Hand-over after the visit to the buyer of a kitchen and sports chain.

They want a cordless personal blender for people who make a fruit drink at work or after training. It must blend, be carried and be drunk from as it stands, with no part swapped or turned over. They plan one million a year, at a middle price. Cost matters, but returns for leaks matter more.

- Holds at least 450 ml under the closed lid; marks in millilitres and fluid ounces.
- At most 295 mm tall and 105 mm across when packed, and 600 g empty.
- Frozen fruit and small ice cubes. Ten blends a charge, two of them in a row at up to 35 °C. A blend stops by itself within 40 s.
- Charges from any USB-C charger; plug bodies are 12.35 x 6.5 mm.
- The blade must not run without the jar, even if one electronic part fails. One stray press in a bag must not start it. Its state must show at a glance.
- Base splash-proof to IP44. Closed and full, it may lie in a bag without leaking.
- Taking the lid off must not loosen the jar from the base.
- Opens for drinking with one thumb, 15 N at most, and stays open clear of the face. Drinks are thick, so the opening is at least 18 mm.
- Carried full from two fingers, with swinging: 30 N.
- People clean the blade with a brush and lean on it: 50 N downwards.
- Food-contact rules for everything wetted; radio interference to CISPR 14-1.
- Base in white and silver with a bright line at the foot, to match their range.

Our works and regular suppliers cover die casting, turning, plastics moulding and blow moulding, stamping and deep drawing, cold forming, powder metal, heat treatment, grinding, wire forming, rubber pressing, painting, plating, printing, welding, circuit boards and catalogue parts. None of our moulds has a core that unscrews.

The designer's answer:

**Fitting motor, cells and jar under 295 mm**

Frozen fruit sets the power. I take a brushed motor that draws 60 W at 20,000 rpm, which gives at most 60 / 2,094 = 0.029 Nm. A 30 s blend uses 60 x 30 = 1,800 J, or 0.5 Wh, and ten blends use 5 Wh. One lithium cell would have to give 60 / 3.7 = 16 A. Two 18650 cells in series give 8 A and hold 14.8 Wh, so I use two.

If the cells stand under the motor, its 49 mm of can and rear boss go on top of them, and the blender grows from 265 to about 314 mm. So the cells stand beside the motor, 24 mm from the axis. They reach out to a radius of 33.2 mm, and that sets the girth of the base: 78.4 mm at the foot and 71.2 mm at the top.

A closed cup that blends upside down would rest on the blade's seals only while it blends, but the user would have to turn it over and change lids. I make the jar open at both ends. The base is its floor and stays on while one drinks.

The jar's inside widens from 33.3 to 38.05 mm radius over the 130.2 mm below the lid's skirt. That cone holds 521 ml. The neck adds some 11 ml, and ribs and blade hub take about as much away. Twelve ribs keep the charge from spinning with the blades. The neck's bore is 50.4 mm, so the blades may be 46 mm across and the jar still lifts off over them.

**A blade shaft that stays dry**

Blades straight on the motor's 3.175 mm shaft would be cheapest. Ice pushing sideways with 20 N, some 43 mm above the motor, would move that shaft's end by 20 x 43² x 89 / (3 x 205,000 x 5) = 1.1 mm, and the seals would have to follow half of it. So the blades get a spindle of their own in two 7 x 13 x 4 mm bearings, 8 mm apart. The same push, 23.6 mm above the upper bearing, loads them with 79 and 59 N.

Above the bearings, two lip seals run on a ground 6 mm track. The spindle is stainless 420 at 48 HRC, cold headed and ground. Its head stops an upward pull. Only the inner rings' grip holds it against the cleaning brush, so the journal is held to 7.001 to 7.007 mm.

The floor of the jar, the deck, is polypropylene. A 13 mm seat in it would grow by about 0.05 mm over 30 K, three times the bearings' 0.015 mm of press. A steel sleeve moulded into the deck holds them instead, and its rim is rolled over below them.

Motor and spindle never line up exactly. A sintered coupling with two dogs floats in the spindle's slot with 0.2 mm a side. Its flanks taper by 4 degrees, so they lie flat when they drive.

The lower blade has two flat wings and two bent down, which end 7 mm above the floor; the upper blade's two wings point up. Both are stamped from 1 mm stainless 420, hardened and ground. The spindle turns anticlockwise seen from above, so drag tightens the right-hand dome nut.

**Two threads that must not be confused**

Jar and lid both screw on with two starts and a 7 mm lead, and come free after about three quarters of a turn. The jar has to hold harder. Two ramps on its neck push past lugs in the deck's collar, which gives by 0.4 mm, and the neck's end squeezes a silicone gasket by 0.6 of 2.5 mm. The lid is sealed only by a thin silicone lip that wipes the mouth.

The deck's inner thread is 0.95 mm high, so polypropylene can strip off its core at about 3% stretch. The jar is clear copolyester and too stiff for that, and a core below the mouth's thread could not come out through the neck. I mould the mouth as a separate short ring. Its two thread lugs don't overlap, so cores from both ends meet on their crests, and it is welded on ultrasonically. That costs a seam in sight.

Two magnets are welded into the neck, opposite each other, so both switches find one whichever way the jar goes on. Each of them ends up 4 mm from a Hall switch behind the deck's wall, one in front and one at the back. The front switch works a transistor of its own in the motor circuit, in series with the controller's. The rear one stands on a post of the chassis and blocks the controller's transistor without firmware.

**Closing the base against splashes**

The white housing and the silver-painted wrap are ABS, so solvent cement joins them along a lap. An O-ring closes each end of this shell, both squeezed from 1.5 to 1.2 mm. The wrap's lower edge is a cone that rides on its ring and so takes up the stack's tolerance. Eight keys under the deck's rim carry the twist of the hand. The plated ring at the foot is cemented to the cover, and a silicone flap plugs the charging port.

Two keys, power and then start, guard against a stray press. They work 2.5 N switches through one silicone pad, which also closes the window behind them. A light ring round the start key shows the state.

The chassis is flame-retardant glass-filled nylon, as it holds motor and cells.

**Opening with one thumb**

The lid, flip cap and handle are polypropylene. The spout is 22 mm wide, with a 1.8 mm vent behind it. An acetal button in front holds the cap by a barb. After 1.7 mm of push the barb is clear, and a torsion spring swings the cap 200 degrees back. Two small springs return the button; they give 4.3 N at rest and 6.4 N pushed in. The handle is a bow of 14 x 3 mm on two welded studs. It swings over the cap and hangs behind the jar.

At a million a year the plastic pieces are injection moulded, and gaskets are pressed. Motor, cells, bearings, seals, O-rings, magnets, pins and the 14 screws are bought.

**Putting it together**

Seals go up through the sleeve into the deck. The spindle follows with its bearings, and the rim is rolled. The housing, with panel, keys and button board already in it, slides up under the deck's rim. Motor and chassis, with the rear Hall switch glued to its post, are screwed to the deck from below, and blades and nut go on top. Then come wrap, main board, cells and bottom cover; the foot pad hides the last four screws. Jar and lid are built separately.

**Against the brief**

- Use as it stands: met, as the base stays on and the spout is in the lid.
- Capacity: met, about 520 ml against 450. Marks: met, as lines with their figures moulded beside them. They allow for neck, ribs, hub and blades; without that I would expect about 102.5 ml at the 100 mark and 400.3 at 400. At the 100 mark the cone holds 97.5 ml, the neck adds 3.8 after hub, blades and the jar's sloping floor, and the ribs take 1.3; at 400 it is 399.6 + 3.8 - 3.5.
- Size: met, 265 of 295 mm tall with the handle down, and 92 of 105 mm over the studs. Mass: met by estimate, about 500 of 600 g; a sample has to be weighed.
- Frozen fruit and ice: to be tested. The spindle's critical speed is estimated at 23,300 rpm. Run dry on a full pack, at 8.4 V, the motor passes 20,000 x 8.4 / 7.4 = 22,700, so it may reach it. So the controller caps the motor's voltage to keep it below 18,600 rpm when dry, 0.8 times the critical speed. That takes 7.4 x 18,600 / 20,000 = 6.9 V or less, and costs at least 4 of the 60 W; a run-up with the blades has to set the cap, and fruit and ice have to be tried with it, as they set the 60 W.
- Ten blends: met by sum, 5 of 14.8 Wh. Two in a row: to be tested. I expect 13 K a blend, so a second one at 35 °C starts at 48, and the controller refuses above 50. Self-stop: to be tested, as the 30 s timer is firmware.
- USB-C: plug fit met, with an opening of 14 x 7.2 mm for a body of 12.35 x 6.5. Charging from any charger: to be tested, as the base draws about 2 A and its charger's settings are still to be checked.
- No blade without the jar: met by the circuit for one failed part, and to be tested. Two transistors in series each have a Hall switch that blocks them without firmware. So a hung controller, a shorted transistor or a Hall switch stuck on still leaves one to break the circuit; with a single Hall switch, one stuck on would let the blade run. Still missed is a strong magnet that reaches both switches, 43 mm apart. They answer to either pole; single-pole ones have to be tried instead, as a magnet at one side meets the two from opposite faces. How strong it must be has to be tried, the motor's stray field measured at both, and each part failed in turn with the jar off.
- Stray press: to be tested while the blender is off, as firmware reads the two keys. Once the power key has woken it, one press starts it, so the firmware has to put it back to sleep after 10 s without a press. Within those 10 s the need is missed, until starting takes a long or double press. Visible state: to be tested, as the ring's colours come from firmware too.
- IP44: to be tested, and only with the flap shut. There is no drain between the shaft seals, as it would open the base.
- Leaks in a bag: to be tested. The vent's plug is squeezed only 0.6 of 10.3 mm, and the lid's mould seam crosses its gasket groove. Before release the plug's squeeze has to be worked out with all tolerances, and a limit set for the seam's step.
- Lid before jar: to be tested; I estimate 1 Nm at most against 1.7.
- Thumb force: to be tested, about 10 N with friction. Staying open: met upright, at 200 degrees; with the jar tipped far up, only the spring's preload holds the cap back, which is to be tested. Opening: met, 22 mm against 18.
- Handle: to be tested with 45 N. A bow 2.7 mm thick would yield at about 38 N, 1.27 times the load, where I would like 1.5. At 3 mm I expect 38 x (3 / 2.7)² = 47 N, or 1.56 times.
- Brush: to be tested. The loosest fit leaves 0.001 mm of press, worth about 73 N on smooth surfaces. At the journal's Ra of 0.4, flattened peaks can use that up, so the grip has to be worked out with them; below 50 N, the journal's limits must rise or the rings be bonded.
- Food contact: suitable materials chosen, grades and certificates to come. CISPR 14-1: to be tested, with a suppressed motor.
- Colours: met, with white housing, silver wrap and chrome ring; the shades still have to be matched to their range. Price: not costed; a priced parts list has to show whether it suits the middle price.

design.py (build123d, millimetres) builds the pieces and their assembly, and ends with product, the parts list, where each made piece names the folder of its shop programs. Its other words: bodies: what moves as one, the first standing still; joins: how the copies of a body hold; joints: a tree, each at 0 in the pose drawn; after: joints that move first; holds_by: the pair that keeps a setting, or hand, or load; stops: copies that meet at the end of a range; followers: pushed along until they touch; springs: their two ends; cables: drawn only; order: each copy with the way it comes from, and how far; show: about six seconds of the product at work; comes_out: pulls right out; pushed: stays until it is moved on; bends: pressed aside as the other moves; limbs: a latch, tab or flap that bends as part of its piece; carries: the load of its use; yearly: how many are made in a year; spec: the ratings, loads, sizes and flows of such a product; lead: screwed in along its way; tolerances: datums, sizes and fits that matter, by piece. Part 1 of 2:

FILE: design.py
"""Cordless personal blender: motor base, ribbed vessel, and a sip lid with flip cap and carry handle."""
from math import cos, degrees, pi, radians, sin, tan

from build123d import *


# Base shell; heights from the floor
BASE_H, FOOT_R, TOP_R = 93, 39.2, 35.6
SOLE_Z, TRIM_Z, WRAP_Z, BAND_Z = 1, 10.5, 14, 86.5
WRAP_WALL, HOUSING_WALL, SEAM = 1.6, 2.2, 0.15
FIELD_Z, FIELD_FOOT, FIELD_TOP = 24.5, 18.5, 19.2  # the U: its bottom and half widths
FLOOR_Z, PAD_T, PAD_IN, PAD_OUT, SPIGOT_R, SPIGOT_Z = 3.5, 1.5, 22, 34.5, 37.4, 16.5
LAP, LAP_DEPTH, LIP_T, BAND_SPIGOT, BOND = 1.8, 1.15, 1.1, 3, 0.1  # the field laps over a lip of the wrap, and is cemented to it
CORD, CORD_FITTED, TOP_RING, TOP_RING_Z, FOOT_RING, FOOT_RING_Z = 1.5, 1.2, 63.5, 87, 73, 15.1  # O-rings that close the shell's ends
TRIM_GAP, CONE_H, CONE_DEPTH = 0.4, 2.6, 0.6  # the wrap's cone rides on the lower O-ring, which takes up the stack's tolerance and presses the shell up

# Controls: width, height, corner radius
PANEL, RING, START_KEY, POWER_KEY = (27, 45, 5), (16.5, 18, 4), (12.5, 14, 2), (16.5, 11.5, 3.5)
PANEL_Z, START_Z, POWER_Z, PANEL_T, RING_T, KEY_PROUD = 52, 60, 40, 1.4, 1.9, 0.6
GATE_ROOM = (3.6, 1, 0.3)  # a pocket about the panel's lower edge takes the vestige of its gate
PLAY, SWITCH_TRAVEL, SWITCH_H, SWITCH_BODY = 0.2, 0.3, 5, 3.5  # 6 x 6 x 5 tactile switch
WINDOW, WINDOW_Z, KEY_GAP, KEY_SEAT, KEY_POCKET, KEY_STEM = (20, 37.5, 4.5), -0.25, 0.3, 35.7, 5.3, 3.1  # behind the panel
MAT_WALL, MAT_H, MAT_FLANGE, MAT_SQUEEZE = 1, 5.2, 2.5, 0.4  # the key pad
BOARD_T, KEYBOARD_Y, KEYBOARD_W, KEYBOARD_FOOT, KEYBOARD_TOP = 1.6, -27.5, 26, 26.5, 79
KEYBOARD_SCREWS = [(-7.5, 23.2), (7.5, 23.2), (-10, -22.4), (10, -22.4)]  # from the panel's middle
HALL, HALL_Y, HALL_TOP, HALL_PADS_Z, HALL_PITCH = (4.1, 1.5, 3), -21.6, 84.8, 77, 1.27  # SIP-3; one in front and one behind, inside the deck's gutter, each facing a magnet

# Both threads: two starts, right-handed
LEAD, THREAD_W, FLANK, NECK_THREAD_H, DECK_THREAD_H, LID_THREAD_H = 7, 2.2, 0.55, 1, 0.95, 1.2  # the deck's thread strips off its core
NECK_GAP, LID_GAP = (THREAD_W - FLANK * (h + PLAY) + 0.04 for h in (NECK_THREAD_H, LID_THREAD_H))  # from an outer thread up to the inner one that bears on it

# Deck; heights from its rim
RIM_R, RIM_T, RIM_GAP, RIM_PLAY, COLLAR_OUT, COLLAR_IN, GUTTER_R = 34, 1.5, 0.15, 0.5, 31.9, 30.2, 24.6
GUTTER_Z, PLATEAU_Z, HUB_Z, DECK_WALL, GUTTER_WALL = -11.9, -6, 10.2, 2, 1.7
GASKET_T, GASKET_SOLE, GASKET_ARCH = 2.5, 1.55, 0.8
SEAL_D, SEAL_H = 11, 3
BEARING_D, BEARING_BORE, BEARING_H, SPACER_H, SPACER_WALL = 13, 7, 4, 4, 1.5  # two MR137 bearings, and the spacer between their outer rings
SLEEVE_D, SEAT_D, SHOULDER_BORE, SHOULDER_T, ROLL_T = 16, 12.985, 11.4, 1, 0.5  # their steel sleeve; its seat is 13 N6, and the seals pass its shoulder
HORN_R, HORN_L = 7.4, 3  # seat for the horns that centre the motor
DECK_KEYS, DECK_KEY, DECK_KEY_R = 8, (2.4, 4, 3.3), 32.7
DECK_SCREWS = [(x, y) for x in (-7.5, 7.5) for y in (-16.5, 16.5)]

# Drive and battery; heights from the floor
MOTOR_Z, MOTOR_D, MOTOR_L, MOTOR_BOSS, MOTOR_SHAFT, MOTOR_SCREWS, TERMINAL_Y = 73.5, 27.7, 46, 10, 3.175, 17, 11  # size 390 can
PLATE_R, PLATE_T, PILOT, POST_PILOT = 33.3, 2.5, 2.3, 2.45
COUPLING_Z, COUPLING_D, COUPLING_H, COUPLING_BORE, DOG_R, DOG_TURN = 76.3, 6.3, 4.9, 3.1, 4.9, 4  # the dogs turn so far each way before they drive
SPINDLE_Z, HEAD_D, HEAD_H, SOCKET_D, SOCKET_DEPTH, DOG_SLOT = 76.8, 10, 6.2, 6.8, 4.8, 2.8
JOURNAL_D, TRACK_D, JOURNAL_TOP, SPINDLE_L = 7.005, 6, 28.4, 35.4  # the journal is 7 k5; the bearings pass clear of the seals' track
JOURNAL_BAND = [-0.004, 0.002]  # the limits of k5: the inner rings' grip holds the spindle against a push from above
NUT_M, SQUARE, SQUARE_D, SQUARE_H = 4, 4, 5.4, 1.8
BLADE_T, BLADE_R, WING_W, BEND_R, BEVEL, EDGE_LAND, HUB_FILLET = 1, 23, 9, 2, 25, 0.1, 2
SQUARE_HOLE = (SQUARE + 0.1, 0.4)
LOW_ROOT, LOW_BEND, LOW_WING, HIGH_ROOT, HIGH_BEND, HIGH_WING, HIGH_TURN = 9, -45, 15, 7, 55, 16, 45
CELL_X, CELL_D, CELL_L, CRADLE_L = 24, 18.4, 65, 30  # 18650 cells
TAB_T, TAB_W, TAB_L, TAB_TURN = 0.3, 5, 11.5, 125  # their solder tabs
CELL_PAD, PAD_CORNER = (2 * CELL_X + 12, 12, 6.4), 2
BOARD_Z, BOARD_R, PORT_Y, PORT = 17, 35, 36, (14, 7.2, 2)  # the opening takes a USB-C plug's 12.35 x 6.5 body
PORT_Z, TETHER = BOARD_Z + BOARD_T + 1.6, 12
POSTS = [(x, y) for x in (-17, 17) for y in (-21, 21)]
PADS = {"B+": (8.5, 15), "B-": (-8.5, 15), "BM": (0, -2.5), "M+": (5.6, 1.6), "M-": (5.6, -2.6)}
NTC, NTC_D = (14.46, 4.16, 40), 2.4  # in the nip between motor and cell
NTC_PADS, LOOM_PITCH, LOOM_WIRES, LOOM_Y, LOOM_Z, PLUG_H = [(25.4, 14), (29, 14)], 1.5, 7, -26.5, -3.5, 5.5  # JST ZH plugs

# Vessel; heights from its shoulder
VESSEL_H, VESSEL_FOOT, VESSEL_TOP, VESSEL_WALL = 142.5, 35.8, 41, 2.5
MOUTH_Z, MOUTH_LAP, MOUTH_R, MOUTH_START, MOUTH_SPAN = 128, 1.5, 38.7, 70, 170
RIDGE = 0.4  # height of the ridges that start the ultrasonic welds, and melt into the other piece
RIBS, RIB_R = 12, 2
OZ, TICK_L, TICK_W, TICK_DEPTH, FIGURE_X, FIGURE_H = 29.57, 5.5, 0.5, 0.25, 8, 5
NECK_ML, RIB_SHARE = 3.2, 0.007  # what the neck adds after hub and blades, and the share that the ribs take; fitted to within 1 ml
NECK_OUT, NECK_IN, NECK_L, NECK_THREAD_Z, NECK_START, NECK_SPAN, DECK_SPAN = 29, 25.2, 10, -8.2, -75, 150, 245
CLICK, CLICK_L, CLICK_IN, CLICK_OUT, CLICK_AT, CLICK_SPAN = 0.4, 2.4, 20, 35, 2, 4  # the collar gives so much as a ramp passes its lug
MAGNET_D, MAGNET_T, MAGNET_Y, MAGNET_Z, MAGNET_CAP_D, MAGNET_CAP_T = 5, 1.5, -26.3, -5.8, 6.4, 1.05

# Lid; heights from the vessel's rim
LID_R, LID_H, LID_WALL, LID_FLOOR, SKIRT_R, SKIRT_L, SKIRT_THREAD_Z = 40.6, 11, 2, 1.7, 37.3, 12.3, -11
GROOVE_R, GROOVE_H, LID_GASKET, LIP_R = 36.6, 3.2, 2.6, 39.3
SPOUT_Y, SPOUT_R, SPOUT_BORE, SPOUT_H, SEAL_T, SEAL_SQUEEZE = -14.5, 12.6, 22, 25, 2.4, 0.6
BOSS_R, BOSS_H, BOSS_BARB = 7, 5.5, 0.24  # carries the spout's seal
VENT_Y, VENT_D, VENT_H, PEG_D, PEG_H = 14, 1.8, 18, 2.6, 5
CAP_Z, CAP_R, CAP_SIDE, CAP_CROWN, CAP_H, CAP_WALL = 11.5, 39.9, 11, 30.8, 18, 1.8
BAR_H, WINDOW_TOP, LATCH_W, LATCH_CORNER = 1.5, 3.4, 24.6, 4
LATCH_TRAVEL, BARB, POST_T, TUNNEL_Y, GUIDE_W, GUIDE_Z = 1.7, 1.1, 2, -23, 4.4, 7
KEEPER_Y, KEEPER_D, KEEPER_L, SLOT_L, SLOT_TOP = -31.5, 2, 8, 8.4, 9
SPRING_X, SPRING_Y, SPRING_Z, SPRING_D, SPRING_WIRE, SPRING_L, SPRING_FREE = 8.7, -25.8, 5.4, 3.6, 0.4, 11.7, 15.2
HINGE_Y, HINGE_Z, STOP_Y, HINGE_PIN, OPEN = 42.5, 14.3, 40.9, 3, 200
KNUCKLE_R, KNUCKLE_IN, KNUCKLE_OUT, LUG_OUT = 3.1, 7.3, 11.5, 16
COIL_R, COIL_WIRE, COIL_PITCH, COIL_TURNS, COIL_LEG = 2.4, 0.7, 0.75, 17.5, 5.5
PIVOT_Z, HANDLE_R, HANDLE_T, HANDLE_W, HANDLE_LEG, HANDLE_REST = 5.5, 41.2, 3, 14, 11, 33
STUD_HEAD, STUD_D, STUD_SHANK, STUD_L = 11, 5.6, 4.2, 6.5

LID_Z = BASE_H + VESSEL_H
KEY_TRAVEL = KEY_GAP + SWITCH_TRAVEL
POST_R = CAP_R - CAP_WALL - 0.25  # front of the post that carries the latch's barb
BEARING_Z = SPINDLE_Z + HEAD_H
SEAT_L = 2 * BEARING_H + SPACER_H
SEAL_Z = BEARING_Z + SEAT_L + SHOULDER_T
CELL_Z = MOTOR_Z - TAB_T - CELL_L
TAB_END = (CELL_X + TAB_L * cos(radians(TAB_TURN)), TAB_L * sin(radians(TAB_TURN)))
LOOM_X = [(k - (LOOM_WIRES - 1) / 2) * LOOM_PITCH for k in range(LOOM_WIRES)]
SKIRT_START = 15  # where the lid's thread begins
MOUTH_THREAD_Z = VESSEL_H - MOUTH_Z + SKIRT_THREAD_Z + LID_GAP + LEAD * (MOUTH_START - SKIRT_START) / 360
TAPER = (VESSEL_TOP - VESSEL_FOOT) / VESSEL_H
UP = (Align.CENTER, Align.CENTER, Align.MIN)
DOWN = (Align.CENTER, Align.CENTER, Align.MAX)


def outline(*points, on=Plane.XZ):
    """A face through the points; a third number rounds that corner."""
    with BuildSketch(on) as sketch:
        Polygon(*[p[:2] for p in points], align=None)
        for x, y, r in (p for p in points if len(p) == 3):
            fillet(sketch.vertices().sort_by_distance((x, y, 0))[0], r)
    return sketch.sketch


def base_r(z):
    return FOOT_R + (TOP_R - FOOT_R) * (z - WRAP_Z) / (BASE_H - WRAP_Z)


def core(depth, origin):
    """The base's cone, so far under its skin, for a piece whose origin is at that height."""
    return Solid.make_cone(base_r(0) - depth, base_r(BASE_H) - depth, BASE_H, Plane.XY.offset(-origin))


def patch(size, grow, outer, inner, origin, z=0, side=-1):
    """A rounded patch of the base's wall between two depths, in front or behind."""
    with BuildPart() as part:
        with BuildSketch(Plane.XZ), Locations((0, z)):
            RectangleRounded(size[0] + 2 * grow, size[1] + 2 * grow, size[2] + grow)
        extrude(amount=-side * 2 * FOOT_R)
        add(core(outer, origin), mode=Mode.INTERSECT)
        add(core(inner, origin), mode=Mode.SUBTRACT)
    return part.part


def field(gap):
    """The U in front, with the sweep of its shoulders."""
    low, high, foot, top = FIELD_Z - WRAP_Z - gap, BAND_Z - WRAP_Z, FIELD_FOOT + gap, FIELD_TOP + gap
    right = [(foot, low, 11 + gap), (top, high, 4.5 - gap), (top + 8, high), (top + 8, high + 2)]
    return extrude(outline(*right, *[(-p[0], *p[1:]) for p in reversed(right)]), amount=2 * FOOT_R, dir=(0, -1, 0), mode=Mode.PRIVATE)


def window(grow):
    """Width, height and corner of the opening behind the panel."""
    return WINDOW[0] + 2 * grow, WINDOW[1] + 2 * grow, WINDOW[2] + grow


def thread(root, depth, z, start, span, lean=0):
    """Both starts of a thread that stands on a wall of that radius; a negative depth points inward, and lean drafts the crest."""
    sunk = -0.3 * depth
    foot, crest = THREAD_W / 2 + FLANK * abs(sunk), THREAD_W / 2 - FLANK * abs(depth)
    with BuildPart() as rib:
        with BuildLine():
            Helix(LEAD, LEAD * span / 360, root, center=(0, 0, z))
        sweep(outline((root + sunk, z - foot), (root + depth, z - crest), (root + depth + lean, z + crest), (root + sunk, z + foot)), is_frenet=True)
    return [rib.part.rotate(Axis.Z, start + turn) for turn in (0, 180)]


def ridge(r, angle):
    """Corners of an energy director under a face at z = 0."""
    half = RIDGE * tan(radians(angle / 2))
    return (r - half, 0), (r, -RIDGE), (r + half, 0)


def level(ml):
    """Height in the vessel of so much liquid."""
    r = vessel_r(0, VESSEL_WALL)
    return ((r**3 + 3000 * ((1 + RIB_SHARE) * ml - NECK_ML) * TAPER / pi) ** (1 / 3) - r) / TAPER


def deck_keys(grow):
    """The keys that hang under the deck's rim, take the hand's twist and keep the O-ring down."""
    with BuildPart() as keys:
        with BuildSketch(), PolarLocations(DECK_KEY_R, DECK_KEYS, start_angle=180 / DECK_KEYS):
            Rectangle(DECK_KEY[0] + 2 * grow, DECK_KEY[1] + 2 * grow)
        extrude(amount=DECK_KEY[2] + grow, dir=(0, 0, -1), taper=1)
    return keys.part


def make_housing():
    top, band, bore, seat, panel = BASE_H - WRAP_Z, BAND_Z - WRAP_Z, COLLAR_OUT + CORD_FITTED, RIM_R + RIM_PLAY, PANEL_Z - WRAP_Z
    spigot, end, ledge = base_r(BAND_Z - BAND_SPIGOT) - WRAP_WALL - BOND, band - BAND_SPIGOT, TOP_RING_Z - CORD / 2 - WRAP_Z
    mat_seat = Plane.XZ.offset(MAT_FLANGE - MAT_SQUEEZE - KEYBOARD_Y)
    with BuildPart() as housing:
        revolve(outline((FOOT_R - HOUSING_WALL, 0), (FOOT_R, 0), (base_r(BASE_H - PLAY), top - PLAY), (seat + 0.03, top - PLAY), (seat, top - RIM_T),
                        (bore + 0.05, top - RIM_T), (bore - 0.03, ledge), (COLLAR_OUT + 0.35, ledge), (COLLAR_OUT + 0.3, end),
                        (base_r(end + WRAP_Z) - HOUSING_WALL, end)), Axis.Z)
        below = make_turned((0, -1), (2 * FOOT_R, -1), (2 * FOOT_R, band), (spigot, band), (spigot, end), (0, end))
        behind = split(core(LAP_DEPTH, WRAP_Z), Plane.XY.offset(end), keep=Keep.BOTTOM, mode=Mode.PRIVATE)
        add([below - field(0), behind - field(-LAP - SEAM)], mode=Mode.SUBTRACT)
        add(patch(PANEL, 1.5, 1, PANEL_T + 1.8, WRAP_Z, panel))
        with Locations((0, 0, top - RIM_T)):  # notches for the deck's keys
            add(deck_keys(PLAY), mode=Mode.SUBTRACT)
        with BuildSketch(Plane.XZ.offset(-KEYBOARD_Y)), Locations((0, panel)), Locations(KEYBOARD_SCREWS):
            Circle(2.3)
        add(extrude(amount=10, taper=-1, mode=Mode.PRIVATE) & core(2, WRAP_Z))
        with Locations(Plane.XZ.offset(-KEYBOARD_Y)), Locations([(x, panel + z) for x, z in KEYBOARD_SCREWS]):
            Cone(0.88, 0.82, 5.4, align=UP, mode=Mode.SUBTRACT)
        with BuildSketch(mat_seat), Locations((0, panel + WINDOW_Z)):  # the wall that squeezes the key pad's flange
            RectangleRounded(*window(1.3))
        add(extrude(amount=10, taper=-1, mode=Mode.PRIVATE) & core(2, WRAP_Z))
        add(patch(PANEL, 0.1, -1, PANEL_T + 0.05, WRAP_Z, panel), mode=Mode.SUBTRACT)
        with BuildSketch(mat_seat), Locations((0, panel + WINDOW_Z)):
            RectangleRounded(*window(0.1))
        extrude(amount=10, taper=0.7, mode=Mode.SUBTRACT)
        for depth, above in ((0, 26), (PANEL_T, 20)):  # the rims of recess and window
            face = housing.faces().sort_by_distance((0, depth - base_r(PANEL_Z + above), panel + above))[0]
            chamfer(face.inner_wires()[0].edges(), 0.3)
        add(patch(GATE_ROOM, 0, -1, PANEL_T + 0.05, WRAP_Z, panel - PANEL[1] / 2), mode=Mode.SUBTRACT)
    return housing.part


def make_wrap():
    top, port, inner = BAND_Z - WRAP_Z, PORT_Z - WRAP_Z, FOOT_R - WRAP_WALL
    seat, end = base_r(BAND_Z - BAND_SPIGOT - BOND) - WRAP_WALL, top - BAND_SPIGOT - BOND
    lip = (core(LAP_DEPTH + BOND, WRAP_Z) - core(LAP_DEPTH + BOND + LIP_T, WRAP_Z)) & (field(LAP) - field(-LAP))
    with BuildPart() as wrap:
        revolve(outline((inner + CONE_DEPTH, 0), (FOOT_R, 0), (base_r(BAND_Z), top), (seat + 0.03, top), (seat, end),
                        (base_r(WRAP_Z + CONE_H) - WRAP_WALL, CONE_H)), Axis.Z)
        add(field(SEAM), mode=Mode.SUBTRACT)
        add(split(lip, Plane.XY.offset(end), keep=Keep.BOTTOM, mode=Mode.PRIVATE))  # lip behind the U
        add(patch(PORT, 0, -1, 3, WRAP_Z, port, side=1), mode=Mode.SUBTRACT)  # charging port
        with Locations((0, FOOT_R, port + TETHER)):
            Cylinder(1.5, 10, rotation=(90, 0, 0), mode=Mode.SUBTRACT)
    return wrap.part


def make_trim_ring():
    high, r = WRAP_Z - TRIM_Z - TRIM_GAP, FOOT_R - 0.3
    with BuildPart() as ring:
        revolve(outline((SPIGOT_R + BOND, 0), (r, 0), (r - 0.1, high, 0.4), (SPIGOT_R + BOND - 0.05, high)), Axis.Z)
    return ring.part


def make_bottom_cover():
    seat, ledge = (FOOT_RING + CORD - CORD_FITTED) / 2, FOOT_RING_Z - CORD / 2
    with BuildPart() as cover:
        revolve(outline((0, SOLE_Z), (PAD_IN - PLAY, SOLE_Z), (PAD_IN - PLAY, PAD_T), (PAD_OUT + PLAY, PAD_T), (PAD_OUT + PLAY, SOLE_Z),
                        (FOOT_R - 2.5, SOLE_Z, 1.5), (FOOT_R - 0.2, 5.5, 4), (FOOT_R, TRIM_Z - 0.6), (FOOT_R - 0.5, TRIM_Z), (SPIGOT_R, TRIM_Z),
                        (SPIGOT_R - 0.05, ledge), (seat, ledge), (seat, SPIGOT_Z, 0.4), (seat - 1.1, SPIGOT_Z), (seat - 1.25, FLOOR_Z, 2), (0, FLOOR_Z)), Axis.Z)
        with Locations([(x, y, PAD_T) for x, y in POSTS]):  # screw wells
            Cone(4.9, 4.5, BOARD_Z - PAD_T, align=UP)
            Cone(3.3, 3, BOARD_Z - PAD_T - 2.5, align=UP, mode=Mode.SUBTRACT)
            Cylinder(1.6, BOARD_Z, align=UP, mode=Mode.SUBTRACT)
    return cover.part


def make_ring(inner, outer, high):
    with BuildPart() as ring:
        with BuildSketch():
            Circle(outer)
            Circle(inner, mode=Mode.SUBTRACT)
        extrude(amount=high)
    return ring.part


def make_foot_pad():
    return make_ring(PAD_IN, PAD_OUT, PAD_T)


def make_key_pad():  # 30 Shore A; a tub over switches and LEDs, whose two sleeves grip the keys' stems and press the keys out
    tip, sleeve = KEY_SEAT + KEYBOARD_Y + KEY_GAP, KEY_STEM / 2 - 0.2
    keys = [(0, z - PANEL_Z - WINDOW_Z, MAT_H - MAT_WALL) for z in (START_Z, POWER_Z)]
    with BuildPart() as pad:
        for grow, high, mode in ((1.5, MAT_FLANGE, Mode.ADD), (-PLAY, MAT_H, Mode.ADD), (-PLAY - MAT_WALL, MAT_H - MAT_WALL, Mode.SUBTRACT)):
            with BuildSketch():
                RectangleRounded(*window(grow))
            extrude(amount=high, mode=mode)
        with Locations(keys):
            Cone(3.2, 2.6, tip - keys[0][2], align=UP)
            Cylinder(2.2, 1.5, align=UP, mode=Mode.SUBTRACT)
            Cylinder(sleeve, tip, align=UP, mode=Mode.SUBTRACT)
    return pad.part

def make_vessel_gasket():  # 30 Shore A; its bead stands on an arch, which gives far under a light load
    bead, inner = (NECK_IN + NECK_OUT) / 2, GUTTER_R - 0.3
    with BuildPart() as gasket:
        revolve(outline((inner, 0), (bead - 1.2, 0), (bead - 0.9, GASKET_ARCH, 0.3), (bead + 0.9, GASKET_ARCH, 0.3), (bead + 1.2, 0), (NECK_OUT, 0),
                        (NECK_OUT, GASKET_SOLE), (bead + 0.7, GASKET_SOLE), (bead + 0.3, GASKET_T, 0.25), (bead - 0.3, GASKET_T, 0.25),
                        (bead - 0.7, GASKET_SOLE), (inner, GASKET_SOLE)), Axis.Z)
    return gasket.part


def make_panel():
    with BuildPart() as panel:
        add(patch(PANEL, 0, 0, PANEL_T, PANEL_Z))
        add(patch(RING, 0.1, -1, 3, PANEL_Z, START_Z - PANEL_Z), mode=Mode.SUBTRACT)
        add(patch(POWER_KEY, PLAY, -1, 3, PANEL_Z, POWER_Z - PANEL_Z), mode=Mode.SUBTRACT)
    return panel.part

def make_light_ring():
    with BuildPart() as ring:
        with BuildSketch(Plane.XZ.offset(MAT_H + PLAY - KEYBOARD_Y)):  # wall that leads the light from the LEDs
            RectangleRounded(RING[0] + 2.2, RING[1] + 2.2, RING[2] + 1.1)
        extrude(amount=10, taper=-1)
        add(core(PANEL_T + 0.05, START_Z), mode=Mode.INTERSECT)
        add(patch(RING, 0, 0, RING_T, START_Z))
        with BuildSketch(Plane.XZ.offset(MAT_H + PLAY - KEYBOARD_Y)):
            RectangleRounded(START_KEY[0] + 2.6, START_KEY[1] + 2.6, START_KEY[2] + 1.3)
        add(extrude(amount=10, taper=1, mode=Mode.PRIVATE) & core(RING_T, START_Z), mode=Mode.SUBTRACT)
        add(patch(START_KEY, PLAY, -1, 3, START_Z), mode=Mode.SUBTRACT)
    return ring.part


def make_key(size, z, seat):
    tip = SWITCH_H + KEY_GAP - KEYBOARD_Y
    with BuildPart() as key:
        add(patch(size, 0, -KEY_PROUD, seat + 0.5, z))
        fillet(key.faces().filter_by(GeomType.CONE).sort_by(Axis.Y)[0].edges(), 0.5)
        add(patch(size, 0.9, seat, seat + 1, z))  # flange, seat for the key pad's sleeve and stem
        with Locations(Plane.XZ.offset(KEY_SEAT)):
            Cone(KEY_POCKET, KEY_POCKET - 0.1, 3, align=DOWN, mode=Mode.SUBTRACT)
            Cone(KEY_STEM / 2 - 0.05, KEY_STEM / 2 + 0.05, KEY_SEAT - tip, align=DOWN)
    return key.part


def make_start_key():
    return make_key(START_KEY, START_Z, RING_T)


def make_power_key():
    return make_key(POWER_KEY, POWER_Z, PANEL_T)


def make_port_flap():
    r = base_r(PORT_Z + TETHER)
    with BuildPart() as flap:
        add(patch(PORT, 1.2, -1, 0, PORT_Z, side=1))
        add(patch((6, TETHER + 3, 2.5), 0, -1, 0, PORT_Z, TETHER / 2 + 1.5, side=1))
        add(patch(PORT, 0.25, -0.5, 1.4, PORT_Z, side=1))
        with BuildSketch(Plane.XY.offset(TETHER)):
            Polygon((0, r + 0.5), (0, r - 4.2), (1.1, r - 4.2), (2.1, r - 2.5), (2.1, r - 2), (1.7, r - 2), (1.7, r + 0.5), align=None)
        revolve(axis=Axis((0, 0, TETHER), (0, 1, 0)))
    return flap.part


def make_deck():
    under, low, plate = PLATEAU_Z - DECK_WALL, GUTTER_Z - GUTTER_WALL, MOTOR_Z + PLATE_T - BASE_H
    seat, shoulder, lip = BEARING_Z - BASE_H, SEAL_Z - BASE_H, SEAL_Z + 2 * SEAL_H - BASE_H
    seal, sleeve, crest, first = SEAL_D / 2 - 0.15, SLEEVE_D / 2, COLLAR_IN - DECK_THREAD_H, NECK_THREAD_Z + NECK_GAP
    with BuildPart() as deck:
        revolve(outline((3.4, HUB_Z), (seal + 2, HUB_Z, 1.5), (seal + 2.3, shoulder + 2.2, 1), (sleeve + 1.7, shoulder + 0.8, 1.5),
                        (sleeve + 1.9, PLATEAU_Z, 1.5), (GUTTER_R - 0.08, PLATEAU_Z, 1.5),
                        (GUTTER_R, GUTTER_Z), (COLLAR_IN - 0.1, GUTTER_Z), (COLLAR_IN + 0.06, -RIM_GAP, 0.3), (RIM_R, -RIM_GAP), (RIM_R, -RIM_T),
                        (COLLAR_OUT + 0.05, -RIM_T), (COLLAR_OUT - 0.08, low, 1), (GUTTER_R - GUTTER_WALL + 0.1, low, 1), (GUTTER_R - GUTTER_WALL, under),
                        (sleeve + 1.7, under), (sleeve + 1.6, seat - HORN_L), (HORN_R + 0.1, seat - HORN_L), (HORN_R + 0.05, seat), (sleeve, seat),
                        (sleeve, shoulder), (seal + 0.04, shoulder), (seal - 0.04, lip), (3.5, lip)), Axis.Z)
        for start, span in ((NECK_START, DECK_SPAN), (180 + CLICK_AT, CLICK_SPAN)):  # the thread, and after a gap the lugs that the vessel clicks past
            add(thread(COLLAR_IN, -DECK_THREAD_H, first + LEAD * (start - NECK_START) / 360, start, span, lean=0.03))
        stop = revolve(outline((crest - 0.1, GUTTER_Z), (COLLAR_IN + 0.5, GUTTER_Z), (COLLAR_IN + 0.5, first), (crest, first)), Axis.Z, -6, mode=Mode.PRIVATE)
        with PolarLocations(0, 2, start_angle=NECK_START):  # the vessel's thread ends against these
            add(stop)
        with Locations((0, 0, -RIM_T)):
            add(deck_keys(0))
        with Locations([(x, y, plate) for x, y in DECK_SCREWS]):
            Cone(2.9, 3, under - plate, align=UP)
            Cone(PILOT / 2, PILOT / 2 - 0.08, under - plate, align=UP, mode=Mode.SUBTRACT)
    return deck.part


def make_bearing_sleeve(rolled=True):  # knurled, and moulded into the deck; its rim is rolled over to clamp rings and spacer against its shoulder
    r, seat, bore, top = SLEEVE_D / 2, SEAT_D / 2, SHOULDER_BORE / 2, SEAT_L + SHOULDER_T
    rim = seat + ROLL_T
    upright = ROLL_T * (rim**2 - bore**2) / (rim**2 - seat**2)
    end = [(seat, 0), (bore, 0), (bore, -ROLL_T), (rim, -ROLL_T)] if rolled else [(seat, -upright), (rim, -upright)]
    with BuildPart() as sleeve:
        revolve(outline(*end, (rim, 0), (r, 0), (r, top), (bore, top), (bore, SEAT_L), (seat, SEAT_L)), Axis.Z)
    return sleeve.part


def make_bearing_spacer():
    r = SEAT_D / 2 - 0.05
    return make_ring(r - SPACER_WALL, r, SPACER_H)


def make_chassis():
    end, cradle, horn = BOARD_Z + BOARD_T - MOTOR_Z, CELL_D / 2 + 1.05, BEARING_Z - ROLL_T - MOTOR_Z - PLATE_T - PLAY
    with BuildPart() as chassis:
        with BuildSketch():
            Circle(PLATE_R)
            with Locations((0, KEYBOARD_Y - 6)):  # room for the button board and its plug
                RectangleRounded(KEYBOARD_W + 1, 20, 2, mode=Mode.SUBTRACT)
                RectangleRounded(15, 28, 3, mode=Mode.SUBTRACT)
                Rectangle(2 * PLATE_R, 13, mode=Mode.SUBTRACT)
            with Locations((0, PLATE_R)):  # notch for the rear Hall switch's leads
                RectangleRounded(6, 11, 1, mode=Mode.SUBTRACT)
        extrude(amount=PLATE_T)
        face, top = -HALL_Y - HALL[1] / 2, HALL_TOP - MOTOR_Z - 0.3  # a post carries the rear Hall switch
        extrude(outline((face - 1.95, 1), (face + 0.1, 1), (face - 0.05, top), (face - 1.8, top), on=Plane.YZ), amount=2, both=True)
        with Locations((0, 0, PLATE_T)):  # two horns centre the motor in the deck's hub
            Cone(HORN_R + 0.07, HORN_R - 0.03, horn, align=UP)
            Cone(HEAD_D / 2 + 0.35, HEAD_D / 2 + 0.45, horn, align=UP, mode=Mode.SUBTRACT)
            with GridLocations(MOTOR_SCREWS, 0, 2, 1):
                Cone(3.3, 3.4, horn, align=UP, mode=Mode.SUBTRACT)
        Cylinder(MOTOR_BOSS / 2 + 0.05, PLATE_T, align=UP, mode=Mode.SUBTRACT)
        with BuildSketch():  # cradles for the cells
            SlotArc(CenterArc((CELL_X, 0), cradle, 50, 50, mode=Mode.PRIVATE), 2)
            SlotArc(CenterArc((CELL_X, 0), cradle, 225, 85, mode=Mode.PRIVATE), 2)
            mirror(about=Plane.YZ)
        extrude(amount=CRADLE_L, dir=(0, 0, -1), taper=0.8)
        with Locations([(x, y, end) for x, y in POSTS]):
            Cone(3, 4, -end, align=UP)
            Cone(POST_PILOT / 2, POST_PILOT / 2 - 0.1, 10, align=UP, mode=Mode.SUBTRACT)
        with Locations([(x, y, PLATE_T) for x, y in POSTS]):
            Cone(1.5, 2.4, PLATE_T - end - 12, align=DOWN, mode=Mode.SUBTRACT)
        with Locations(*DECK_SCREWS, (-MOTOR_SCREWS / 2, 0), (MOTOR_SCREWS / 2, 0)):
            Cylinder(1.6, PLATE_T, align=UP, mode=Mode.SUBTRACT)
    return chassis.part


def make_coupling():  # two dogs float in the spindle's slot; their flanks taper, so that they lie flat on its walls when they drive
    with BuildPart() as coupling:
        with BuildSketch() as shape:
            Circle(DOG_R)
            for turn in (-DOG_TURN, DOG_TURN):
                Rectangle(2 * HEAD_D, DOG_SLOT, rotation=turn, mode=Mode.INTERSECT)
            Circle(COUPLING_D / 2)
            fillet([v for v in shape.vertices() if abs(v.Y) > DOG_SLOT / 4], 0.3)
            Circle(COUPLING_BORE / 2, mode=Mode.SUBTRACT)
        extrude(amount=COUPLING_H)
    return coupling.part


def make_spindle():
    head, journal, r, m, step, neck = HEAD_D / 2, JOURNAL_D / 2, TRACK_D / 2, NUT_M / 2, HEAD_H + SEAT_L, JOURNAL_TOP + SQUARE_H
    with BuildPart() as spindle:
        revolve(outline((0, 0), (head, 0, 0.4), (head, HEAD_H - 0.4), (head - 0.7, HEAD_H), (journal, HEAD_H), (journal, step), (r, step + 1), (r, JOURNAL_TOP - 0.6),
                        (r - 0.2, JOURNAL_TOP), (m - 0.2, JOURNAL_TOP), (m - 0.2, neck + 0.6), (m, neck + 0.9), (m, SPINDLE_L - 0.5),
                        (m - 0.5, SPINDLE_L), (0, SPINDLE_L)), Axis.Z)
        with BuildSketch():  # socket and slot for the coupling's hub and dogs
            Circle(SOCKET_D / 2)
            Rectangle(2 * HEAD_D, DOG_SLOT)
        extrude(amount=SOCKET_DEPTH, mode=Mode.SUBTRACT)
        with BuildSketch(Plane.XY.offset(JOURNAL_TOP)):  # the square that drives the blades
            Rectangle(SQUARE, SQUARE)
            Circle(SQUARE_D / 2, mode=Mode.INTERSECT)
        extrude(amount=SQUARE_H)
    return spindle.part


def wing_shape(length):
    """A wing's corners from its root; the last two bound the leading edge."""
    return [(0, -WING_W / 2), (length - 0.5, -WING_W / 2 + 1, 1), (length, 0.5, 0.5), (0, WING_W / 2)]


def cutting_edge(length, plain=1.4):
    """From past the tip to the heel, where the edge is left plain."""
    tip, root = (Vector(p[:2]) for p in wing_shape(length)[2:])
    along = (tip - root).normalized()
    return tip + along * 1.5, root + along * plain


def bend_axis(root, angle):
    return Axis((root, 0, BLADE_T + BEND_R if angle > 0 else -BEND_R), (0, -1 if angle > 0 else 1, 0))


def wing(root, angle, length):
    """A bevelled wing along X, bent up or down at its root."""
    tip, heel = cutting_edge(length)
    across = Plane(tip, x_dir=(heel - tip).normalized().rotate(Axis.Z, 90), z_dir=heel - tip)
    with BuildPart() as flat:
        extrude(outline(*wing_shape(length), on=Plane.XY), amount=BLADE_T, dir=(0, 0, 1))
        run, rise = 4 * cos(radians(BEVEL)), 4 * sin(radians(BEVEL))
        extrude(outline((-run, EDGE_LAND - rise), (run, EDGE_LAND + rise), (-run, EDGE_LAND + rise), on=across), amount=(heel - tip).length, dir=heel - tip, mode=Mode.SUBTRACT)
    with BuildPart() as bent:
        add(flat.part.translate((root, 0, 0)).rotate(bend_axis(root, angle), abs(angle)))
        if angle:
            with BuildSketch(Plane.YZ.offset(root)):
                Rectangle(WING_W, BLADE_T, align=(Align.CENTER, Align.MIN))
            revolve(axis=bend_axis(root, angle), revolution_arc=abs(angle))
    return bent.part


def make_lower_blade():
    with BuildPart() as blade:
        with BuildSketch() as hub:
            Rectangle(2 * LOW_ROOT, WING_W)
            Rectangle(WING_W, 2 * LOW_ROOT)
            fillet(hub.vertices().group_by(lambda v: round(Vector(v).length, 3))[0], HUB_FILLET)
            RectangleRounded(SQUARE_HOLE[0], *SQUARE_HOLE, mode=Mode.SUBTRACT)
        extrude(amount=BLADE_T)
        with PolarLocations(0, 2):
            add(wing(LOW_ROOT, 0, BLADE_R - LOW_ROOT))
        with PolarLocations(0, 2, start_angle=90):
            add(wing(LOW_ROOT, LOW_BEND, LOW_WING))
    return blade.part


def make_upper_blade():
    with BuildPart() as blade:
        with BuildSketch():
            Rectangle(WING_W, 2 * HIGH_ROOT)
            RectangleRounded(SQUARE_HOLE[0], *SQUARE_HOLE, rotation=HIGH_TURN, mode=Mode.SUBTRACT)
        extrude(amount=BLADE_T)
        with PolarLocations(0, 2, start_angle=90):
            add(wing(HIGH_ROOT, HIGH_BEND, HIGH_WING))
    return blade.part


def make_cell_pad():
    with BuildPart() as pad:
        with BuildSketch():
            RectangleRounded(*CELL_PAD[:2], PAD_CORNER)
        extrude(amount=CELL_PAD[2])
    return pad.part


def make_main_board():
    with BuildPart() as board:
        with BuildSketch() as shape:
            Circle(BOARD_R)
            with Locations((0, PORT_Y - 5)):
                Rectangle(14, 10)
            with GridLocations(2 * CELL_X + 20, 0, 2, 1):
                SlotCenterToCenter(20, CELL_D + 2, mode=Mode.SUBTRACT)
            with Locations([(side * TAB_END[0], TAB_END[1]) for side in (-1, 1)]):  # the cells' tabs pass here
                Circle(4, mode=Mode.SUBTRACT)
            fillet([v for v in shape.vertices() if abs(v.X) > 30 or v.Y > 30], 0.6)
            with Locations(POSTS):
                Circle(1.6, mode=Mode.SUBTRACT)
            with Locations([PADS[lead] for lead in ("B+", "B-", "M+", "M-")]):
                Circle(0.8, mode=Mode.SUBTRACT)
        extrude(amount=BOARD_T)
    return board.part


def make_button_board():
    with BuildPart() as board:
        with BuildSketch():
            with Locations((0, (KEYBOARD_FOOT + KEYBOARD_TOP) / 2 - PANEL_Z)):
                RectangleRounded(KEYBOARD_W, KEYBOARD_TOP - KEYBOARD_FOOT, 1.5)
            with Locations(KEYBOARD_SCREWS):
                Circle(1.2, mode=Mode.SUBTRACT)
            with Locations((0, HALL_PADS_Z - PANEL_Z)), GridLocations(HALL_PITCH, 0, 3, 1):
                Circle(0.375, mode=Mode.SUBTRACT)
        extrude(amount=BOARD_T)
    return board.part


def vessel_r(z, depth=0):
    return VESSEL_FOOT + TAPER * z - depth


def make_vessel():
    lap, top = vessel_r(MOUTH_Z, VESSEL_WALL / 2), MOUTH_Z + MOUTH_LAP
    with BuildPart() as vessel:
        revolve(outline((NECK_IN, -NECK_L, 0.4), (NECK_OUT, -NECK_L, 0.4), (NECK_OUT, 0), (VESSEL_FOOT, 0), (vessel_r(MOUTH_Z), MOUTH_Z), (lap, MOUTH_Z), (lap, top),
                        (vessel_r(top, VESSEL_WALL), top), (vessel_r(3, VESSEL_WALL), 3, 1.5), (NECK_IN + 0.15, 1.5, 2)), Axis.Z)
        with PolarLocations(0, RIBS, start_angle=180 / RIBS), Locations(Location((vessel_r(2, VESSEL_WALL - 0.2), 0, 2), (0, degrees(TAPER), 0))):
            Cone(RIB_R, RIB_R / 3, top - 2.3, align=UP)
        add(thread(NECK_OUT, NECK_THREAD_H, NECK_THREAD_Z, NECK_START, NECK_SPAN))
        with BuildSketch(), PolarLocations(COLLAR_IN - DECK_THREAD_H + CLICK, 2):  # ramps that click home: gentle going in, steep coming out
            Polygon((-1, -0.25 - 1 / tan(radians(CLICK_IN))), (0, -0.25), (0, 0.25), (-1, 0.25 + 1 / tan(radians(CLICK_OUT))), align=None)
        extrude(amount=CLICK_L, dir=(0, 0, -1))
        with PolarLocations(0, 2), Locations(Location((0, MAGNET_Y, MAGNET_Z), (90, 0, 0))):  # pockets for the magnets and their caps
            Cylinder(MAGNET_D / 2 + 0.1, MAGNET_T, align=UP, mode=Mode.SUBTRACT)
            with Locations((0, 0, MAGNET_T)):
                Cylinder(MAGNET_CAP_D / 2, 2, align=UP, mode=Mode.SUBTRACT)
        with BuildSketch(Plane.XZ):  # ounces to the left, millilitres and the least fill to the right, the full line on top
            with Locations([(-TICK_L / 2, level(oz * OZ)) for oz in range(2, 16, 2)] + [(TICK_L / 2, level(ml)) for ml in (100, 6 * OZ, 200, 300, 400)]):
                Rectangle(TICK_L, TICK_W)
            with Locations((0, (level(2 * OZ) + level(14 * OZ)) / 2)):
                Rectangle(TICK_W, level(14 * OZ) - level(2 * OZ) + TICK_W)
            with Locations((0, level(16 * OZ))):
                Rectangle(14, 0.8)
            ounces = [(oz * OZ, f"{oz}") for oz in range(2, 18, 2)] + [(15 * OZ, "fl oz")]
            millilitres = [(ml, f"{ml}") for ml in (100, 200, 300, 400)] + [(6 * OZ, "MIN"), (15 * OZ, "ml"), (16 * OZ, "MAX")]
            for side, edge, marks in ((-1, Align.MAX, ounces), (1, Align.MIN, millilitres)):
                for ml, figure in marks:
                    with Locations((side * FIGURE_X, level(ml))):
                        Text(figure, FIGURE_H, align=(edge, Align.CENTER))
        add(extrude(amount=VESSEL_TOP, mode=Mode.PRIVATE) - Solid.make_cone(VESSEL_FOOT - TICK_DEPTH, VESSEL_TOP - TICK_DEPTH, VESSEL_H), mode=Mode.SUBTRACT)
    return vessel.part


def make_magnet_cap():  # welded in, it seals a magnet into the neck
    r = MAGNET_CAP_D / 2
    return make_turned((0, 0), *ridge(r - 0.3, 60), (r, 0), (r, MAGNET_CAP_T), (0, MAGNET_CAP_T))


def make_vessel_mouth():  # welded on, as no mould here unscrews its core from an inner thread
    lap, high, waist = vessel_r(MOUTH_Z, VESSEL_WALL / 2 - 0.03), VESSEL_H - MOUTH_Z, MOUTH_THREAD_Z + LEAD * MOUTH_SPAN / 720
    with BuildPart() as mouth:
        revolve(outline((lap + 0.03, 0), *ridge(vessel_r(MOUTH_Z, VESSEL_WALL / 4), 90), (vessel_r(MOUTH_Z), 0), (VESSEL_TOP, high),
                        (MOUTH_R + 0.5, high), (MOUTH_R + 0.08, high - 0.7), (MOUTH_R - 0.02, waist), (MOUTH_R + 0.12, MOUTH_LAP), (lap, MOUTH_LAP)), Axis.Z)
        add(thread(MOUTH_R, -LID_THREAD_H, MOUTH_THREAD_Z, MOUTH_START, MOUTH_SPAN))
    return mouth.part


def latch_prism(grow, top, back):
    """The latch's outline, drawn in with draft from the lid's front."""
    w, low, front = LATCH_W / 2 + grow, LID_FLOOR + PLAY - grow, Plane.XZ.offset(LID_R + 1)
    with BuildPart() as prism:
        extrude(outline((-w, low, LATCH_CORNER + grow), (w, low, LATCH_CORNER + grow), (w, top), (-w, top), on=front), amount=LID_R + 1 + back, dir=(0, 1, 0), taper=0.6)
    return prism.part


def latch_guide(grow, shift):
    """What the latch leaves room for: the spout's foot, and the rib under the tunnel's roof that guides it and holds its pin."""
    w, low, back = GUIDE_W / 2 + grow, GUIDE_Z - grow, Plane.XZ.offset(-TUNNEL_Y)
    with BuildPart() as guide:
        extrude(outline((-w, low), (w, low), (w, LID_H + 1), (-w, LID_H + 1), on=back), amount=POST_R - POST_T + TUNNEL_Y, dir=(0, -1, 0), taper=0.6)
        with Locations((0, SPOUT_Y - shift, 0)):
            Cylinder(SPOUT_R + 0.4, LID_H + 1, align=UP)
    return guide.part

def make_lid():
    roof, bore = LID_H - LID_WALL, SPOUT_BORE / 2
    with BuildPart() as lid:
        revolve(outline((0, roof), (29.5, roof, 1), (32, 0), (GROOVE_R - 1.6, 0), (GROOVE_R - 1.3, -SKIRT_L), (SKIRT_R, -SKIRT_L, 0.5), (SKIRT_R, -GROOVE_H),
                        (GROOVE_R, -GROOVE_H), (GROOVE_R, 0), (LID_R + 0.2, 0), (LID_R + 0.2, LID_FLOOR), (LID_R, LID_FLOOR), (LID_R - 0.15, LID_H, 0.4),
                        (LID_R - LID_WALL, LID_H), (LID_R - LID_WALL - 0.15, LID_FLOOR), (33.6, LID_FLOOR), (31, LID_H, 2), (0, LID_H)), Axis.Z)
        add(thread(SKIRT_R, LID_THREAD_H, SKIRT_THREAD_Z, SKIRT_START, 330))
        add(make_turned((0, roof), (SPOUT_R + 0.7, roof), (SPOUT_R, SPOUT_H, 0.6), (0, SPOUT_H)).translate((0, SPOUT_Y, 0)))  # spout
        with BuildSketch():  # the latch's tunnel
            with Locations((0, TUNNEL_Y + LID_WALL - 0.2)):
                RectangleRounded(LATCH_W + 2 * LID_WALL, 30, 2, align=(Align.CENTER, Align.MAX))
            Circle(LID_R - 1, mode=Mode.INTERSECT)
        extrude(amount=LID_H, taper=-1)
        with Locations((0, VENT_Y, roof)):  # air comes in here while one drinks
            Cone(2.4, 2.1, VENT_H - roof, align=UP)
            Cone(VENT_D / 2 + 0.2, VENT_D / 2, VENT_H - roof, align=UP, mode=Mode.SUBTRACT)
        with Locations((0, SPOUT_Y, 0)):
            Cone(bore + 0.6, bore, SPOUT_H, align=UP, mode=Mode.SUBTRACT)
        roofed = Solid.make_cylinder(POST_R - POST_T - 0.25, 2 * LID_H, Plane((0, LATCH_TRAVEL, 0)))
        add([latch_prism(PLAY, roof + 0.1, TUNNEL_Y) - latch_guide(0, 0), latch_prism(PLAY, LID_H + 1, KEEPER_Y) - roofed], mode=Mode.SUBTRACT)
        with Locations(Plane.XZ.offset(-SPRING_Y)), Locations((-SPRING_X, SPRING_Z), (SPRING_X, SPRING_Z)):
            Cone(SPRING_D / 2 + 0.05, SPRING_D / 2, TUNNEL_Y - SPRING_Y, align=DOWN)
            Cone(1.3, 1.1, 2.5, align=UP)
        with Locations((0, KEEPER_Y, LID_H)):
            Cylinder(KEEPER_D / 2 - 0.01, KEEPER_L, align=DOWN, mode=Mode.SUBTRACT)
        for side in (Plane.YZ, Plane.YZ.rotated((0, 0, 180))):  # bosses for the handle's studs
            extrude(outline((-4.1, 1), (4.1, 1), (3.9, PIVOT_Z + 4, 3.5), (-3.9, PIVOT_Z + 4, 3.5), on=side.offset(32.2)), amount=7, dir=side.z_dir)
            with Locations(side.offset(HANDLE_R - PLAY)), Locations((0, PIVOT_Z)):
                Cylinder(3.4, 2, align=DOWN)
                Cone(STUD_SHANK / 2 - 0.08, STUD_SHANK / 2, STUD_L + 0.3, align=DOWN, mode=Mode.SUBTRACT)
        with BuildSketch(Plane.YZ):  # hinge lugs
            Polygon((36.9, LID_FLOOR), (STOP_Y, LID_FLOOR), (HINGE_Y + 2.9, HINGE_Z - 1), (HINGE_Y - 3, HINGE_Z), (38.8, LID_H), (36.9, LID_H), align=None)
            with Locations((HINGE_Y, HINGE_Z)):
                Circle(KNUCKLE_R)
                Circle(HINGE_PIN / 2 - 0.02, mode=Mode.SUBTRACT)
        add(extrude(amount=LUG_OUT, both=True, mode=Mode.PRIVATE) - hinge_gap(KNUCKLE_OUT + PLAY - 0.1, 0, HINGE_Z + 4, 0.2))
        stop = outline((38.7, LID_FLOOR), (STOP_Y, LID_FLOOR), (STOP_Y - 0.1, LID_H), (38.7, LID_H), on=Plane.YZ)
        extrude(stop, amount=KNUCKLE_OUT + 0.5, both=True)  # face that stops the cap, the seat of its spring and webs behind them
        with Locations((0, LID_R - 1.1, LID_H)):
            Box(2 * KNUCKLE_IN - 0.4, 1.4, HINGE_Z - COIL_R - COIL_WIRE / 2 - LID_H, align=UP)
        with Locations([Rot(0, 0, 90 + a) * Pos(LID_R - 5.5, 0, 1) for a in (-21, -13, 13, 21)]):
            Wedge(9, LID_H - 1, 1.5, 0, 0.1, 9, 1.4, rotation=(90, 0, 0), align=(Align.CENTER, Align.MIN, Align.CENTER))
    return lid.part


def hinge_gap(half, low, high, lean):
    """The room between two cheeks of the hinge, with its draft."""
    with BuildPart() as gap:
        extrude(outline((-half, low), (half, low), (half + lean, high), (-half - lean, high), on=Plane.XZ.offset(-HINGE_Y)), amount=14, both=True)
    return gap.part


def make_lid_gasket():  # 40 Shore A; a thin lip wipes the vessel's mouth, so the lid turns more lightly than the vessel
    r = GROOVE_R - 0.1
    with BuildPart() as gasket:
        revolve(outline((r, 0), (r + 1.3, 0), (LIP_R, 1.5, 0.3), (LIP_R - 0.5, 2.1, 0.3), (r + 0.95, 1.1, 0.2), (r + 0.9, LID_GASKET), (r, LID_GASKET)), Axis.Z)
    return gasket.part


def make_flip_cap():
    axis, inner, under = Vector(HINGE_Y, HINGE_Z - CAP_Z), CAP_R - CAP_WALL, CAP_H - CAP_WALL
    leg, end = axis.Y + COIL_R + COIL_WIRE / 2, under - BOSS_H
    heel, toe = (axis + Vector(STOP_Y - 0.02 - HINGE_Y, z - HINGE_Z).rotate(Axis.Z, OPEN) for z in (6.5, 3.5))
    with BuildPart() as cap:
        with BuildSketch(Plane.YZ):  # hinge knuckles, whose tips meet the lid's stop
            Polygon((CAP_CROWN, 0), (HINGE_Y, 0), (heel.X, heel.Y), (toe.X, toe.Y), (CAP_CROWN, toe.Y), align=None)
            with Locations(axis):
                Circle(KNUCKLE_R)
                Circle(HINGE_PIN / 2 + 0.1, mode=Mode.SUBTRACT)
        extrude(amount=KNUCKLE_OUT, both=True)
        add(hinge_gap(KNUCKLE_IN - 0.05, -1, CAP_H, 0.25), mode=Mode.SUBTRACT)
        revolve(outline((0, 0), (CAP_R, 0), (CAP_R - 0.1, 3.7), (CAP_R - 0.25, 3.85), (CAP_R - 0.5, CAP_SIDE, 1.5), (CAP_CROWN, CAP_H, 3), (0, CAP_H)), Axis.Z)
        revolve(outline((0, 0), (inner, 0), (inner - 0.5, CAP_SIDE - 0.8, 1), (CAP_CROWN - 0.6, under, 2), (0, under)), Axis.Z, mode=Mode.SUBTRACT)
        add(hinge_gap(KNUCKLE_IN + 0.15, -1, leg, -0.07), mode=Mode.SUBTRACT)  # the spring's leg bears on this notch
        boss = make_turned((BOSS_R - 1.2, under), (BOSS_R - 1.1, end), (BOSS_R - 0.2, end), (BOSS_R + BOSS_BARB, end + 0.6), (BOSS_R, end + 1),
                           (BOSS_R + 0.05, under - 0.5), (BOSS_R + 0.4, under))
        add(boss.translate((0, SPOUT_Y, 0)))  # the seal snaps over it, and its vent plug sits on the peg
        with Locations((0, VENT_Y, under)):
            Cone(PEG_D / 2 - 0.06, PEG_D / 2, PEG_H, align=DOWN)
        brow, front = LATCH_W / 2 + 1.4, (0, -1, 0)
        frame = outline((-brow, 0), (brow, 0), (brow - 0.1, WINDOW_TOP + 1.1, 1), (0.1 - brow, WINDOW_TOP + 1.1, 1))
        add(extrude(frame, amount=LID_R, dir=front, mode=Mode.PRIVATE) & make_turned((CAP_R - 1, 0), (CAP_R + 0.6, 0), (CAP_R + 0.5, 5), (CAP_R - 1, 5)))
        with Locations((0, -CAP_R, BAR_H)):  # window for the barb, over the bar that it holds
            Box(LATCH_W + 2 * PLAY, 10, WINDOW_TOP - BAR_H, align=UP, mode=Mode.SUBTRACT)
    return cap.part


def make_spout_seal():  # 50 Shore A; the free brim bends on the spout, and so follows the latch's play; a strap carries the vent's plug
    top, face = CAP_Z + CAP_H - CAP_WALL, SPOUT_H - SEAL_SQUEEZE
    bore, hub, brim, low = BOSS_R - 0.15, BOSS_R + 1.8, SPOUT_R + 1.4, top - BOSS_H + 1
    with BuildPart() as seal:
        revolve(outline((bore, low), (hub, low), (hub, face), (brim, face, 0.8), (brim, face + SEAL_T, 0.8), (hub, face + SEAL_T), (hub, top),
                        (bore + 0.55, top), (bore, top - 0.7)), Axis.Z)
        with Locations((0, SPOUT_R, face + SEAL_T / 2)):
            Box(4, VENT_Y - SPOUT_Y - SPOUT_R, 1.4, align=(Align.CENTER, Align.MIN, Align.CENTER))
        with Locations((0, VENT_Y - SPOUT_Y, top)):
            Cone(2.4, 2.7, top - VENT_H + SEAL_SQUEEZE, align=DOWN)
            Cylinder(PEG_D / 2 - 0.15, PEG_H + 0.5, align=DOWN, mode=Mode.SUBTRACT)
    return seal.part


def make_latch():
    back, seat, top, catch = TUNNEL_Y - LATCH_TRAVEL, SPRING_Y - SPRING_L, LID_H - LID_WALL - 0.05, CAP_Z + BAR_H
    nose, behind = POST_R + PLAY + BARB, POST_R - POST_T
    with BuildPart() as latch:
        add(latch_prism(0, 2 * LID_H, back))
        revolve(outline((0, 0), (LID_R + 0.1, 0), (LID_R + 0.1, top), (LID_R - 0.3, LID_H, 0.4), (POST_R, LID_H), (POST_R, catch), (nose, catch),
                        (nose, catch + 0.4), (nose - 1.7, catch + 2.4, 0.8), (behind, catch + 2.4, 0.8), (behind, top), (0, top - 0.38)), Axis.Z, mode=Mode.INTERSECT)
        add(latch_guide(PLAY, LATCH_TRAVEL + PLAY), mode=Mode.SUBTRACT)
        with BuildSketch(Plane.XZ.offset(-back)), Locations((1.3 - SPRING_X, SPRING_Z), (SPRING_X - 1.3, SPRING_Z)):  # hollows for the springs
            RectangleRounded(SPRING_D + 3.8, SPRING_D + 0.5, 1.9)
        extrude(amount=back - seat, taper=0.6, mode=Mode.SUBTRACT)
        with Locations(Plane.XZ.offset(-seat)), Locations((-SPRING_X, SPRING_Z), (SPRING_X, SPRING_Z)):
            Cone(1.1, 1.3, 4, align=DOWN)
        with BuildSketch(Plane.XY.offset(SLOT_TOP)), Locations((0, KEEPER_Y + (KEEPER_D - SLOT_L) / 2)):  # slot for the pin that keeps it in
            RectangleRounded(KEEPER_D + 2 * PLAY, SLOT_L, 0.9)
        extrude(amount=SLOT_TOP, dir=(0, 0, -1), taper=-0.6, mode=Mode.SUBTRACT)
    return latch.part


def make_latch_spring():
    return make_ring(SPRING_D / 2 - SPRING_WIRE, SPRING_D / 2, SPRING_L)


def make_cap_spring():
    length = COIL_PITCH * COIL_TURNS
    with BuildPart() as spring:
        with BuildLine() as wire:
            coil = Helix(COIL_PITCH, length, COIL_R)
            Line(coil @ 0 - (coil % 0) * COIL_LEG, coil @ 0)
            Line(coil @ 1, coil @ 1 + (coil % 1) * COIL_LEG)
        with BuildSketch(Plane(coil @ 0 - (coil % 0) * COIL_LEG, z_dir=coil % 0)):
            Circle(COIL_WIRE / 2)
        sweep(path=wire.wire())
    return spring.part
